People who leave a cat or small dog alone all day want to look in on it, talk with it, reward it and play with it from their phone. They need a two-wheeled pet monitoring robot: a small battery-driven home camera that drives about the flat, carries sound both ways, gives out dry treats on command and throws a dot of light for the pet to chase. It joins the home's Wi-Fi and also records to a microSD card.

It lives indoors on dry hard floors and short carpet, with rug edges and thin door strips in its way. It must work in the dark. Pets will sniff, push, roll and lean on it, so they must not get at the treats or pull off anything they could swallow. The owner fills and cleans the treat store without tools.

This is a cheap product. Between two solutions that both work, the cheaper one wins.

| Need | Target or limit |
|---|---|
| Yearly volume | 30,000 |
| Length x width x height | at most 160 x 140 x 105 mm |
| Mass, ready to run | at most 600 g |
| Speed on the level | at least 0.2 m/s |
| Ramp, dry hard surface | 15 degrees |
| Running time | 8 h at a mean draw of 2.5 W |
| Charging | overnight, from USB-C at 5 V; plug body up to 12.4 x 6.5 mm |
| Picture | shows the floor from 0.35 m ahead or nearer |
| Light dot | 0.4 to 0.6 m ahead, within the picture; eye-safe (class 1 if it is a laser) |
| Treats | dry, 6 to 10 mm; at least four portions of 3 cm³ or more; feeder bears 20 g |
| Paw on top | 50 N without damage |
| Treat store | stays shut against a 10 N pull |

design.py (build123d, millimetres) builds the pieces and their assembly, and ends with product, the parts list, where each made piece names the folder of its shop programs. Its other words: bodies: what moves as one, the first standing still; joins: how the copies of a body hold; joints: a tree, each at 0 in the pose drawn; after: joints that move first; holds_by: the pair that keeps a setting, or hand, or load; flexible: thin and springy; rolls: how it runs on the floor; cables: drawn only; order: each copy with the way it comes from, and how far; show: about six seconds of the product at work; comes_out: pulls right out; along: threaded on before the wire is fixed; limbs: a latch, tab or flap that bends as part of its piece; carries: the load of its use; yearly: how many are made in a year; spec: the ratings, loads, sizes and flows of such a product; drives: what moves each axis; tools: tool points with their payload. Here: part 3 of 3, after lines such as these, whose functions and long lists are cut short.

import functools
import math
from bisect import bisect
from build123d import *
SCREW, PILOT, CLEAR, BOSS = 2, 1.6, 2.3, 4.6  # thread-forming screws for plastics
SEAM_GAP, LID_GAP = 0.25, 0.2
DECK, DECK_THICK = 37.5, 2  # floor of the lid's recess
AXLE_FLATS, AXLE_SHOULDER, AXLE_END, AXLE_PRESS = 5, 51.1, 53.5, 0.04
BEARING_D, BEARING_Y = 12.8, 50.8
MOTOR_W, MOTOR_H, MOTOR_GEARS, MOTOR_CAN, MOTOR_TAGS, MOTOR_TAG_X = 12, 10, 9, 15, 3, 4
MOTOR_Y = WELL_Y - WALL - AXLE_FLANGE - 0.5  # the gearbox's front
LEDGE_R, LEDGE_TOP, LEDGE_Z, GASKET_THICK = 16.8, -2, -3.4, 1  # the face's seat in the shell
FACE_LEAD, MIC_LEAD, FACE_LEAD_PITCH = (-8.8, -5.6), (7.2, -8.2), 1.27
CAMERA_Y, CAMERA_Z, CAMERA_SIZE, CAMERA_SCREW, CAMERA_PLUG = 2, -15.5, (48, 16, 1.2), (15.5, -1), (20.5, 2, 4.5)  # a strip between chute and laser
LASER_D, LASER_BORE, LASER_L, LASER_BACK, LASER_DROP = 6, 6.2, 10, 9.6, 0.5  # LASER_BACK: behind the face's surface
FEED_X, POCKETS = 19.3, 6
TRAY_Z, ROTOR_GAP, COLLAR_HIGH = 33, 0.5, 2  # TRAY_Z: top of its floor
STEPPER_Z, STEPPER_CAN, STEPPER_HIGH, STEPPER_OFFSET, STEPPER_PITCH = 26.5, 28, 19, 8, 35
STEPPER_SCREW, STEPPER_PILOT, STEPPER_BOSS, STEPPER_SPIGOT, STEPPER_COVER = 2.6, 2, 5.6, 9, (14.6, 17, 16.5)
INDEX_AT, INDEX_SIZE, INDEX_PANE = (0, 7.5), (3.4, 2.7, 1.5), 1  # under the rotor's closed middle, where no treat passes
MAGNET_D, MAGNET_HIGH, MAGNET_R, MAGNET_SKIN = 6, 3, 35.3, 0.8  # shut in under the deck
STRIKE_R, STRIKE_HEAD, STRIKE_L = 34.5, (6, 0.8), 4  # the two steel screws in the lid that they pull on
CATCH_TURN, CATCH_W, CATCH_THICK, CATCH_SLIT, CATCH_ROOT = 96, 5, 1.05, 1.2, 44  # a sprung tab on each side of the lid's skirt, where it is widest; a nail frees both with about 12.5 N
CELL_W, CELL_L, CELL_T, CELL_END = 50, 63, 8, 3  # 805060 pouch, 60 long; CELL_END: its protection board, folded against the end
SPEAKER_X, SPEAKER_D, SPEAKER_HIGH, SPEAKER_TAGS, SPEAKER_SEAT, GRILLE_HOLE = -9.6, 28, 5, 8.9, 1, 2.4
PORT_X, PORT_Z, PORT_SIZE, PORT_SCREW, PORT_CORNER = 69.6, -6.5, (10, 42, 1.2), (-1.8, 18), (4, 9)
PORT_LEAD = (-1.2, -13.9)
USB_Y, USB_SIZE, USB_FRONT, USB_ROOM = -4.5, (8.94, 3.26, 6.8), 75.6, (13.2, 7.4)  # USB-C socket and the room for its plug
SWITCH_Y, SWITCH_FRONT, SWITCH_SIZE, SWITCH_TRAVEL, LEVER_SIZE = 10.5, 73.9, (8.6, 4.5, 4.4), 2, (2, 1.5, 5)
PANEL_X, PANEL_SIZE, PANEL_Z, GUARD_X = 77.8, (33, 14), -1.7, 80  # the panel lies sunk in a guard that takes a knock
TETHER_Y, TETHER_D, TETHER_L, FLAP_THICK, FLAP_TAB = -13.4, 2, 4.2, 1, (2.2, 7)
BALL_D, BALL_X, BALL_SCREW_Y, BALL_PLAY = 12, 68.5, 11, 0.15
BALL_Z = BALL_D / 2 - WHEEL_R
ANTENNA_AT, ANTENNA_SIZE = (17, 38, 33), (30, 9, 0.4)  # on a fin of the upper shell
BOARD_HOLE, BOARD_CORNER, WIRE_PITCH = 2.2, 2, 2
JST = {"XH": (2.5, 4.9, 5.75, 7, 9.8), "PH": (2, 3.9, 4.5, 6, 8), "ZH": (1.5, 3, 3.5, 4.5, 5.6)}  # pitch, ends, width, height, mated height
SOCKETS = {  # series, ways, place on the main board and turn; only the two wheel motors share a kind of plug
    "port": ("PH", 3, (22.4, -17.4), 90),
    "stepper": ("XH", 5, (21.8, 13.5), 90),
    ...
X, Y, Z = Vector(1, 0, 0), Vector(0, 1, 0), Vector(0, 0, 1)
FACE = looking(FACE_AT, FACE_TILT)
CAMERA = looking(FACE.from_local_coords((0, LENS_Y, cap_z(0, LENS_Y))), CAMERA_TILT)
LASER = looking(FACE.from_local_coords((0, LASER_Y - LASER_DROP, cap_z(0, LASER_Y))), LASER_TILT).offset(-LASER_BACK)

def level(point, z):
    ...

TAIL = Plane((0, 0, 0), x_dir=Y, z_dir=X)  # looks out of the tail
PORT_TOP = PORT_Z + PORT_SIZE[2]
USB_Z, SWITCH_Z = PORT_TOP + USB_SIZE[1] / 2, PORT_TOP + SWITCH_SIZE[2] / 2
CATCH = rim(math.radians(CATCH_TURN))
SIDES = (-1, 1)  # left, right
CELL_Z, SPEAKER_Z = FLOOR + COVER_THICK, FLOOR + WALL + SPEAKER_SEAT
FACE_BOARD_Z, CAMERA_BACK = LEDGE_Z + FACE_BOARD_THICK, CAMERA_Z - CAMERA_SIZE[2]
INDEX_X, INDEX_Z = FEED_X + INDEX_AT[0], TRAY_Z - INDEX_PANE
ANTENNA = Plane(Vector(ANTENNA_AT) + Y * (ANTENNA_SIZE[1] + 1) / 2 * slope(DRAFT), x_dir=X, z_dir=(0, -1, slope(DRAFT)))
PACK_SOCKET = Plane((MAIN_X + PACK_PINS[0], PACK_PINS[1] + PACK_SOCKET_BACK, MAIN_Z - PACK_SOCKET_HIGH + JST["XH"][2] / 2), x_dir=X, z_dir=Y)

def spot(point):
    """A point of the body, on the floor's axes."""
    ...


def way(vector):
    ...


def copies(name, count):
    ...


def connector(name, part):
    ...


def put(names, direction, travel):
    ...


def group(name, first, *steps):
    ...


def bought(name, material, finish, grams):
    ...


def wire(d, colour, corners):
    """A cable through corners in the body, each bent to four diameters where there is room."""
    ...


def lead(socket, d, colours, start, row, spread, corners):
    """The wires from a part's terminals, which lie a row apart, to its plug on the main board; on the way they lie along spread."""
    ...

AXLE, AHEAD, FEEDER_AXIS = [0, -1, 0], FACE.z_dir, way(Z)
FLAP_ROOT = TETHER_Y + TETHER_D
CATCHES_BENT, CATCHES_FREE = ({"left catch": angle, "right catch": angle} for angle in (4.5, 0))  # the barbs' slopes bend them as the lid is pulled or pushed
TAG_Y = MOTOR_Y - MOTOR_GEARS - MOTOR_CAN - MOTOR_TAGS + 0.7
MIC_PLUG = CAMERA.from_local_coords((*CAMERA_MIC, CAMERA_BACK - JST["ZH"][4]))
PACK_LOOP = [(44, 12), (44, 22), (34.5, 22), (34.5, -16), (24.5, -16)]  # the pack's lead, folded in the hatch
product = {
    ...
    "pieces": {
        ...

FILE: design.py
        "XH3 plug": bought("JST XH plug with crimp contacts, 3 pins", "nylon", "white plastic", 0.22),
        "Microphone plug": bought("JST ZH plug with crimp contacts, 2 pins", "nylon", "white plastic", 0.09),
        "Strike screw": {**bought("thread-forming screw 2 x 4, flat wafer head 6 x 0.8, zinc-plated steel", "steel", "zinc steel", 0.26),
                         "threads": [{"male": True, "d": SCREW, "pitch": -0.6, "from": [0, 0, 0], "to": [0, 0, -STRIKE_L]}]},
        "Tail ball": {"bought": f"BALL {BALL_D}"},
        "Deck magnet": {"bought": f"MAGNET {MAGNET_D}x{MAGNET_HIGH}"},
        **{f"{name} screw": {"bought": f"TAPPING {SCREW}x6"} for name in ("Tray", "Camera", "Cover", "Main board", "Port board", "Wheel")},
        **{f"{name} screw": {"bought": f"TAPPING {SCREW}x8"} for name in ("Shell", "Clamp", "Ball ring")},
        "Face screw": {"bought": f"TAPPING {SCREW}x7"},
        "Feeder motor screw": {"bought": f"TAPPING {STEPPER_SCREW}x6.5"},
        "Feeder motor washer": {"bought": "ISO7089 M2.5"},
    },
    "bodies": {
        "body": ["Lower shell-1"],
        "left wheel": ["Wheel-1", "Tyre-1", "Wheel axle-1", "Wheel screw-1", "Hub cap-1", "Wheel motor shaft-1"],
        "right wheel": ["Wheel-2", "Tyre-2", "Wheel axle-2", "Wheel screw-2", "Hub cap-2", "Wheel motor shaft-2"],
        "tail ball": ["Tail ball-1"],
        "rotor": ["Treat rotor-1", "Feeder motor shaft-1"],
        "lid": ["Lid-1", "Lid liner-1", *copies("Strike screw", 2)],
        "switch lever": ["Power switch lever-1"],
    },
    "joins": [
        *[[f"Wheel axle-{k}", f"Wheel motor shaft-{k}", "press"] for k in (1, 2)],
        *[[f"Tyre-{k}", f"Wheel-{k}", "press"] for k in (1, 2)],  # stretched on
        *[[f"Hub cap-{k}", f"Wheel-{k}", "glue"] for k in (1, 2)],  # adhesive tape, from which a blade lifts the cap
        *[[f"Motor pad-{k}", f"Motor clamp-{k}", "glue"] for k in (1, 2)],  # self-adhesive sheet, as are the foam pieces and the antenna
        *[[magnet, "Upper shell-1", "glue"] for magnet in copies("Deck magnet", 2)],
        ["Battery protection-1", "Battery cells-1", "glue"],  # taped on by the pack's maker
        ["Camera lens ring-1", "Camera lens-1", "glue"],  # cemented on by the lens's maker
        ["Lid liner-1", "Lid-1", "weld"],  # ultrasonic
        *[[part, "Lower shell-1", "glue"] for part in ("Speaker-1", *copies("Battery pad", 2))],
        ["Antenna-1", "Upper shell-1", "glue"],
        *[[part, "Camera face-1", "glue"] for part in ("Laser window-1", "Light seal-1", "Face gasket-1")],
        *[[part, "Face board-1", "solder"] for part in (*copies("Night lamp", 2), "Status lamp-1", "Light sensor-1", "Microphone-1")],
        *[[part, "Port board-1", "solder"] for part in ("USB socket-1", "Power switch-1")],
        *[[connector(name, "socket"), "Main board-1", "solder"] for name in SOCKETS],
        ["XH3 socket-1", "Main board-1", "solder"],
        *[[connector(name, "plug"), connector(name, "socket"), "press"] for name in SOCKETS],  # a plug's sprung contacts and nibs hold it
        ["XH3 plug-1", "XH3 socket-1", "press"],
        ["Microphone plug-1", "Camera module-1", "press"],
        ["Treat rotor-1", "Feeder motor shaft-1", "rests"],
        ["Index sensor-1", "Feeder tray-1", "glue"],
        ["Left chute half-1", "Right chute half-1", "glue"],
        ["Microphone boot-1", "Microphone-1", "press"],  # stretched on
        ["Laser-1", "Camera bracket-1", "glue"],
        ["Thermal tape-1", "Camera module-1", "glue"],
        ["Heat spreader-1", "Thermal tape-1", "glue"],
        ["Port flap-1", "Lower shell-1", "snap"],
    ],
    "joints": [
        {"name": "left wheel", "type": "hinge", "on": "body", "moves": "left wheel", "at": spot((0, -BEARING_Y, 0)), "axis": AXLE},
        {"name": "right wheel", "type": "hinge", "on": "body", "moves": "right wheel", "at": spot((0, BEARING_Y, 0)), "axis": AXLE},
        {"name": "tail ball", "type": "ball", "on": "body", "moves": "tail ball", "at": spot((BALL_X, 0, BALL_Z)), "axis": AXLE},
        {"name": "feeder", "type": "hinge", "on": "body", "moves": "rotor", "at": spot((FEED_X, 0, STEPPER_Z)), "axis": FEEDER_AXIS},
        {"name": "lid", "type": "slide", "on": "body", "moves": "lid", "at": spot((FEED_X, 0, DECK)), "axis": FEEDER_AXIS, "range": [0, 40], "comes_out": True, "after": CATCHES_BENT,
         "holds_by": "hand"},  # it is lifted right off; shut, its two catches hold it, and the magnets draw its ends down
        {"name": "power", "type": "slide", "on": "body", "moves": "switch lever", "at": spot(TAIL.from_local_coords((SWITCH_Y, SWITCH_Z, SWITCH_FRONT))), "axis": [0, 1, 0], "range": [0, SWITCH_TRAVEL],
         "holds_by": ["Power switch lever-1", "Power switch-1"]},
    ],
    "limbs": [{"name": "flap", "of": "Port flap-1", "box": [[FLAP_ROOT, PANEL_Z - 8, PANEL_X - 3], [USB_Y + 11, PANEL_Z + 8, GUARD_X + 1]], "at": spot(TAIL.from_local_coords((FLAP_ROOT, USB_Z, PANEL_X + FLAP_THICK / 2))),
               "axis": way(-Z), "range": [0, 110]},
              *[{"name": f"{name} catch", "of": "Lid-1", "box": [[CATCH.X - CATCH_W / 2 - 1, side * CATCH.Y - 2, DECK - 1], [CATCH.X + CATCH_W / 2 + 1, side * CATCH.Y + 2, CATCH_ROOT - 0.2]],
                 "at": spot((CATCH.X, side * (CATCH.Y - LID_GAP - CATCH_THICK / 2), CATCH_ROOT - 0.2)), "axis": way(X * -side), "range": [0, 5]} for name, side in zip(("left", "right"), SIDES)]],
    "drives": [
        {"joint": "left wheel", "by": ["Wheel motor-1", "Wheel motor shaft-1"], "rated": 0.045, "peak": 0.17, "speed": 360},
        {"joint": "right wheel", "by": ["Wheel motor-2", "Wheel motor shaft-2"], "rated": 0.045, "peak": 0.17, "speed": 360},
        {"joint": "feeder", "by": ["Feeder motor-1", "Feeder motor shaft-1"], "rated": 0.034, "peak": 0.034, "speed": 60},
    ],
    "tools": [{"on": "Feeder tray-1", "at": spot((FEED_X, 0, TRAY_Z)), "payload_kg": 0.02}],
    "carries": [{"on": ["Lid-1"], "newtons": 50}],  # a paw on the lid
    "rolls": {"along": [-1, 0, 0], "wheels": [["left wheel", "Tyre-1"], ["right wheel", "Tyre-2"], ["tail ball.turn", "Tail ball-1"]]},

    # Rails, all from the main board:
    #   VBUS 5 V 2 A: USB-C socket > port lead > TP4056 charger (1 A), which watches the pack's thermistor and lights its own two lamps in the tail.
    #   VBAT 3.7 V 3 A: protected pack > battery lead (XH, 3 A) > resettable fuse.
    #   VIN 3 A: from VBUS through a Schottky diode while the cable is in, else from VBAT through a P-FET; so the charger sees the pack alone, and ends its charge.
    #   VSYS 3 to 4.7 V 2.5 A: behind a second P-FET. The power switch opens it through the port lead, and so cuts every drive; there is no other stop button.
    #   +5V 0.8 A: MT3608 step-up behind a load switch, which the controller opens in standby (0.2 mA) and when the pack is down to 3.3 V.
    #   +2V8 20 mA: MIC5504 from VSYS, for the STM32G030 controller, whose timer and reset button wake the robot.
    # Loads: wheel motors, pulsed to 3 V, DRV8847 (1 A a bridge from 2.7 V up) on VSYS, held to 0.6 A each by sense resistors that the controller reads, motor leads (ZH, 1 A).
    #   There are no brakes or encoders: speed is ramped at 1 m/s2, under which the tail stays down, a stalled wheel is switched off, and neither turns while the cable is in.
    #   Feeder stepper, 0.2 A, ULN2003 on +5V, stepper lead. Index sensor, +5V and a controller input, index lead.
    #   Camera module, +5V 0.26 A, serial line, sound and memory card, camera lead; antenna and microphone on screened leads of their own. Speaker, PAM8302 on VSYS, speaker lead.
    #   Night lamps and status lamp (ULN2003) and light sensor (controller), face lead. Laser, 20 mA, ULN2003 on +5V, laser lead.
    # The leads of the upper shell lie in loops between the screw bosses, so that it stands on its tail behind the base while they are plugged in; the pack lies beside its bay on its lead.
    "cables": [
        *[wire(1.4, colour, [start, start + Y * 6, *(Vector(x, y, 1.6 * k) for x, y in PACK_LOOP), level(end, 1.6 * k), end]) for k, colour in zip((-1, 0, 1), ("red", "black", "white"))
          for start, end in [(PACK_SOCKET.from_local_coords((k * JST["XH"][0], 0, JST["XH"][4])), Vector(27.5 + 2 * k, CELL_L / 2 - 1, CELL_Z + 1.5 * CELL_T + 1))]],
        *lead("port", 1.1, "red yellow black", (PORT_X + PORT_LEAD[0], PORT_LEAD[1], PORT_TOP), (-WIRE_PITCH, 0, 0), (-0.5, 1, 0), [(68.4, -15.4, 1), (68.4, -17.4, 17.5)]),
        *lead("stepper", 1.1, "blue pink yellow orange red", (FEED_X + STEPPER_OFFSET + STEPPER_COVER[1], 0, STEPPER_Z - 15), (0, 2, 0), (-1, 1, 1),
              [(52, 0, 12.5), (52, 0, 24), (51, -27, 23), (62.5, -27, 21.5), (66.5, 11, 21)]),
        *[cable for name, side in zip(("left motor", "right motor"), SIDES)
          for cable in lead(name, 0.9, "red black", (0.9, side * TAG_Y, 0), (0, 0, 2 * MOTOR_TAG_X), Y, [(7, side * 13.8, 3.6), (7.6, side * 15, 15)])],
        *lead("index", 0.8, "red green black", (INDEX_X, INDEX_AT[1] + INDEX_SIZE[1] / 2, INDEX_Z - INDEX_SIZE[2] + 0.4), (1.2, 0, 0), (0.6, 0, 1),
              [(INDEX_X, 23.5, 27), (-11, 23.5, 27), (-11, 30.5, 27), (40, 30.5, 27), (49, 32, 18)]),
        *lead("speaker", 0.8, "red black", (SPEAKER_X, -SPEAKER_TAGS, SPEAKER_Z + 3.7), (2.6, 0, 0), (1, -1, -0.5), [(-10.5, -16, -12), (-13.6, -22, -6), (-13.6, -37, 13.5), (37, -37, 13.5), (45, -33, 19)]),
        *lead("laser", 0.8, "red blue", LASER.from_local_coords((0, 0, -LASER_L)), (0, 2, 0), (0, 1, 1), [(-20, 0, 28), (-17, 17.5, 24), (20, 17.5, 20), (45, 17.5, 20), (45, 25.5, 20)]),
        *lead("camera", 0.8, "yellow white green blue red black brown black purple grey orange", CAMERA.from_local_coords((*CAMERA_PLUG[:2], CAMERA_BACK - CAMERA_PLUG[2])), CAMERA.y_dir, Z,
              [(-14, -20.5, 17), (4, -22, 22), (20, -23, 22), (20, -30, 22), (-11, -30, 22), (-11, -37, 22), (26, -37, 22), (32, -34, 21)]),
        *lead("face", 0.8, "red white yellow green black", FACE.from_local_coords((*FACE_LEAD, LEDGE_Z)), FACE.y_dir * FACE_LEAD_PITCH, (-0.3, 0, 1),
              [(-42.8, 10, 8), (-40.5, 17.5, 1.5), (-26, 17, -1), (-15.5, 17, 5), (-12, 21, 17), (-12, 37, 17), (36, 37, 17), (35, 31, 17)]),
        wire(1.2, "grey", [FACE.from_local_coords((*MIC_LEAD, LEDGE_Z)), Vector(-41, -8, 6.5), Vector(-38, -16, 2), Vector(-16.5, -16, 1), MIC_PLUG - CAMERA.z_dir * 7, MIC_PLUG]),
        wire(1.1, "black", [CAMERA.from_local_coords((-CAMERA_PLUG[0], CAMERA_PLUG[1], CAMERA_BACK - 1.6)), Vector(-21, 20.5, 15.5), Vector(-14, 21, 22.5), Vector(8, 27, 22.5), Vector(ANTENNA_AT[0], 39.4, 22.5),
                            ANTENNA.from_local_coords((0, 0, -ANTENNA_SIZE[2] - 0.45))]),
    ],
    "order": [
        {"put": ["Lower shell-1"]},
        put("Ball socket-1", -Z, 20), put("Tail ball-1", -Z, 20), put("Ball ring-1", -Z, 20), put(copies("Ball ring screw", 2), -Z, 20),
        put(["Speaker-1", "Speaker cone-1"], Z, 80),
        *[step for k, side in zip((1, 2), SIDES) for step in (group(f"drive {k}", [f"Wheel motor-{k}", f"Wheel motor shaft-{k}"], put(f"Wheel axle-{k}", Y * side, 15)),
                                                                {"put": [f"@drive {k}"], "path": [way(Y * -side * (AXLE_END - MOTOR_Y - 1)), way(Z * 60)]})],
        *[step for k in (1, 2) for step in (group(f"clamp {k}", f"Motor clamp-{k}", put(f"Motor pad-{k}", -Z, 10)), put(f"@clamp {k}", Z, 50))],
        put(copies("Clamp screw", 4), Z, 50),
        group("port board", "Port board-1", put("USB socket-1", Z, 10), put(["Power switch-1", "Power switch lever-1"], Z, 10)),
        {"put": ["@port board"], "path": [way(X * -5.3), way(Z * 60)]},
        put(copies("Port board screw", 2), Z, 50),
        group("main board", "Main board-1", put([connector(name, "socket") for name in SOCKETS], Z, 15), put("XH3 socket-1", -Z, 15)),
        put("@main board", Z, 50), put(copies("Main board screw", 4), Z, 50),
        group("chute", "Right chute half-1", put("Left chute half-1", -Y, 20)), put("@chute", Z, 80),
        group("face board", "Face board-1", put([*copies("Night lamp", 2), "Status lamp-1", "Light sensor-1", "Microphone-1"], AHEAD, 10), put("Microphone boot-1", AHEAD, 10)),
        group("face", "Camera face-1", put("Laser window-1", AHEAD, 10), put(["Light seal-1", "Face gasket-1"], -AHEAD, 15), put("@face board", -AHEAD, 15)),
        group("bracket", "Camera bracket-1", put("Laser-1", -LASER.z_dir, 15)),
        group("camera", ["Camera module-1", "Camera lens-1", "Camera lens ring-1", "Camera lens glass-1"], put("Thermal tape-1", -CAMERA.z_dir, 10), put("Heat spreader-1", -CAMERA.z_dir, 10)),
        group("feeder", "Feeder tray-1", put("Index sensor-1", -Z, 15), put(["Feeder motor-1", "Feeder motor cover-1", "Feeder motor shaft-1"], -Z, 20),
              put(copies("Feeder motor washer", 2), -Z, 30), put(copies("Feeder motor screw", 2), -Z, 30)),
        group("top", "Upper shell-1", put(copies("Deck magnet", 2), -Z, 25), put("Antenna-1", Y, 5), put("@face", AHEAD, 20), put("@bracket", -AHEAD, 60), put(copies("Face screw", 2), -AHEAD, 60),
              {"put": ["@camera"], "path": [way(CAMERA.z_dir * -22), way(Z * -40)]}, put(copies("Camera screw", 2), -CAMERA.z_dir, 20), put("Microphone plug-1", -CAMERA.z_dir, 10),
              put("@feeder", -Z, 60), put(copies("Tray screw", 4), -Z, 50)),
        put([connector(name, "plug") for name in SOCKETS], Z, 45),
        put("@top", Z, 70), put(copies("Shell screw", 4), -Z, 55),
        *[step for k, side in zip((1, 2), SIDES) for step in (group(f"wheel {k}", f"Wheel-{k}", put(f"Tyre-{k}", Y * -side, 20)), put(f"@wheel {k}", Y * side, 25),
                                                                put(f"Wheel screw-{k}", Y * side, 20), put(f"Hub cap-{k}", Y * side, 10))],
        put(copies("Battery pad", 2), -Z, 30), {"put": ["XH3 plug-1"], "path": [way(Y * 6.5), way(Z * -40)]},
        put(["Battery cells-1", "Battery protection-1"], -Z, 30), put("Battery cover-1", -Z, 20), put(copies("Cover screw", 2), -Z, 20),
        put("Treat rotor-1", Z, 25),
        group("lid", "Lid-1", put("Lid liner-1", -Z, 15), put(copies("Strike screw", 2), -Z, 15)), put("@lid", Z, 25),
        put("Port flap-1", X, 10),
    ],
    "show": [
        {"light": True, "seconds": 0.4},
        {"move": {"roll": 220}, "seconds": 1.6},
        {"move": CATCHES_BENT, "seconds": 0.1},
        {"move": {"lid": 35}, "seconds": 0.6},
        {"move": {"feeder": -180}, "seconds": 1.6, "steady": True},
        {"move": {"lid": 0}, "seconds": 0.5},
        {"move": CATCHES_FREE, "seconds": 0.1},
        {"move": {"roll": 0}, "seconds": 1.4},
    ],
    "spec": {"size": [140, 124, 91], "grams": 520, "volts": 3.7, "watts": 2.5, "run_hours": 8},
}
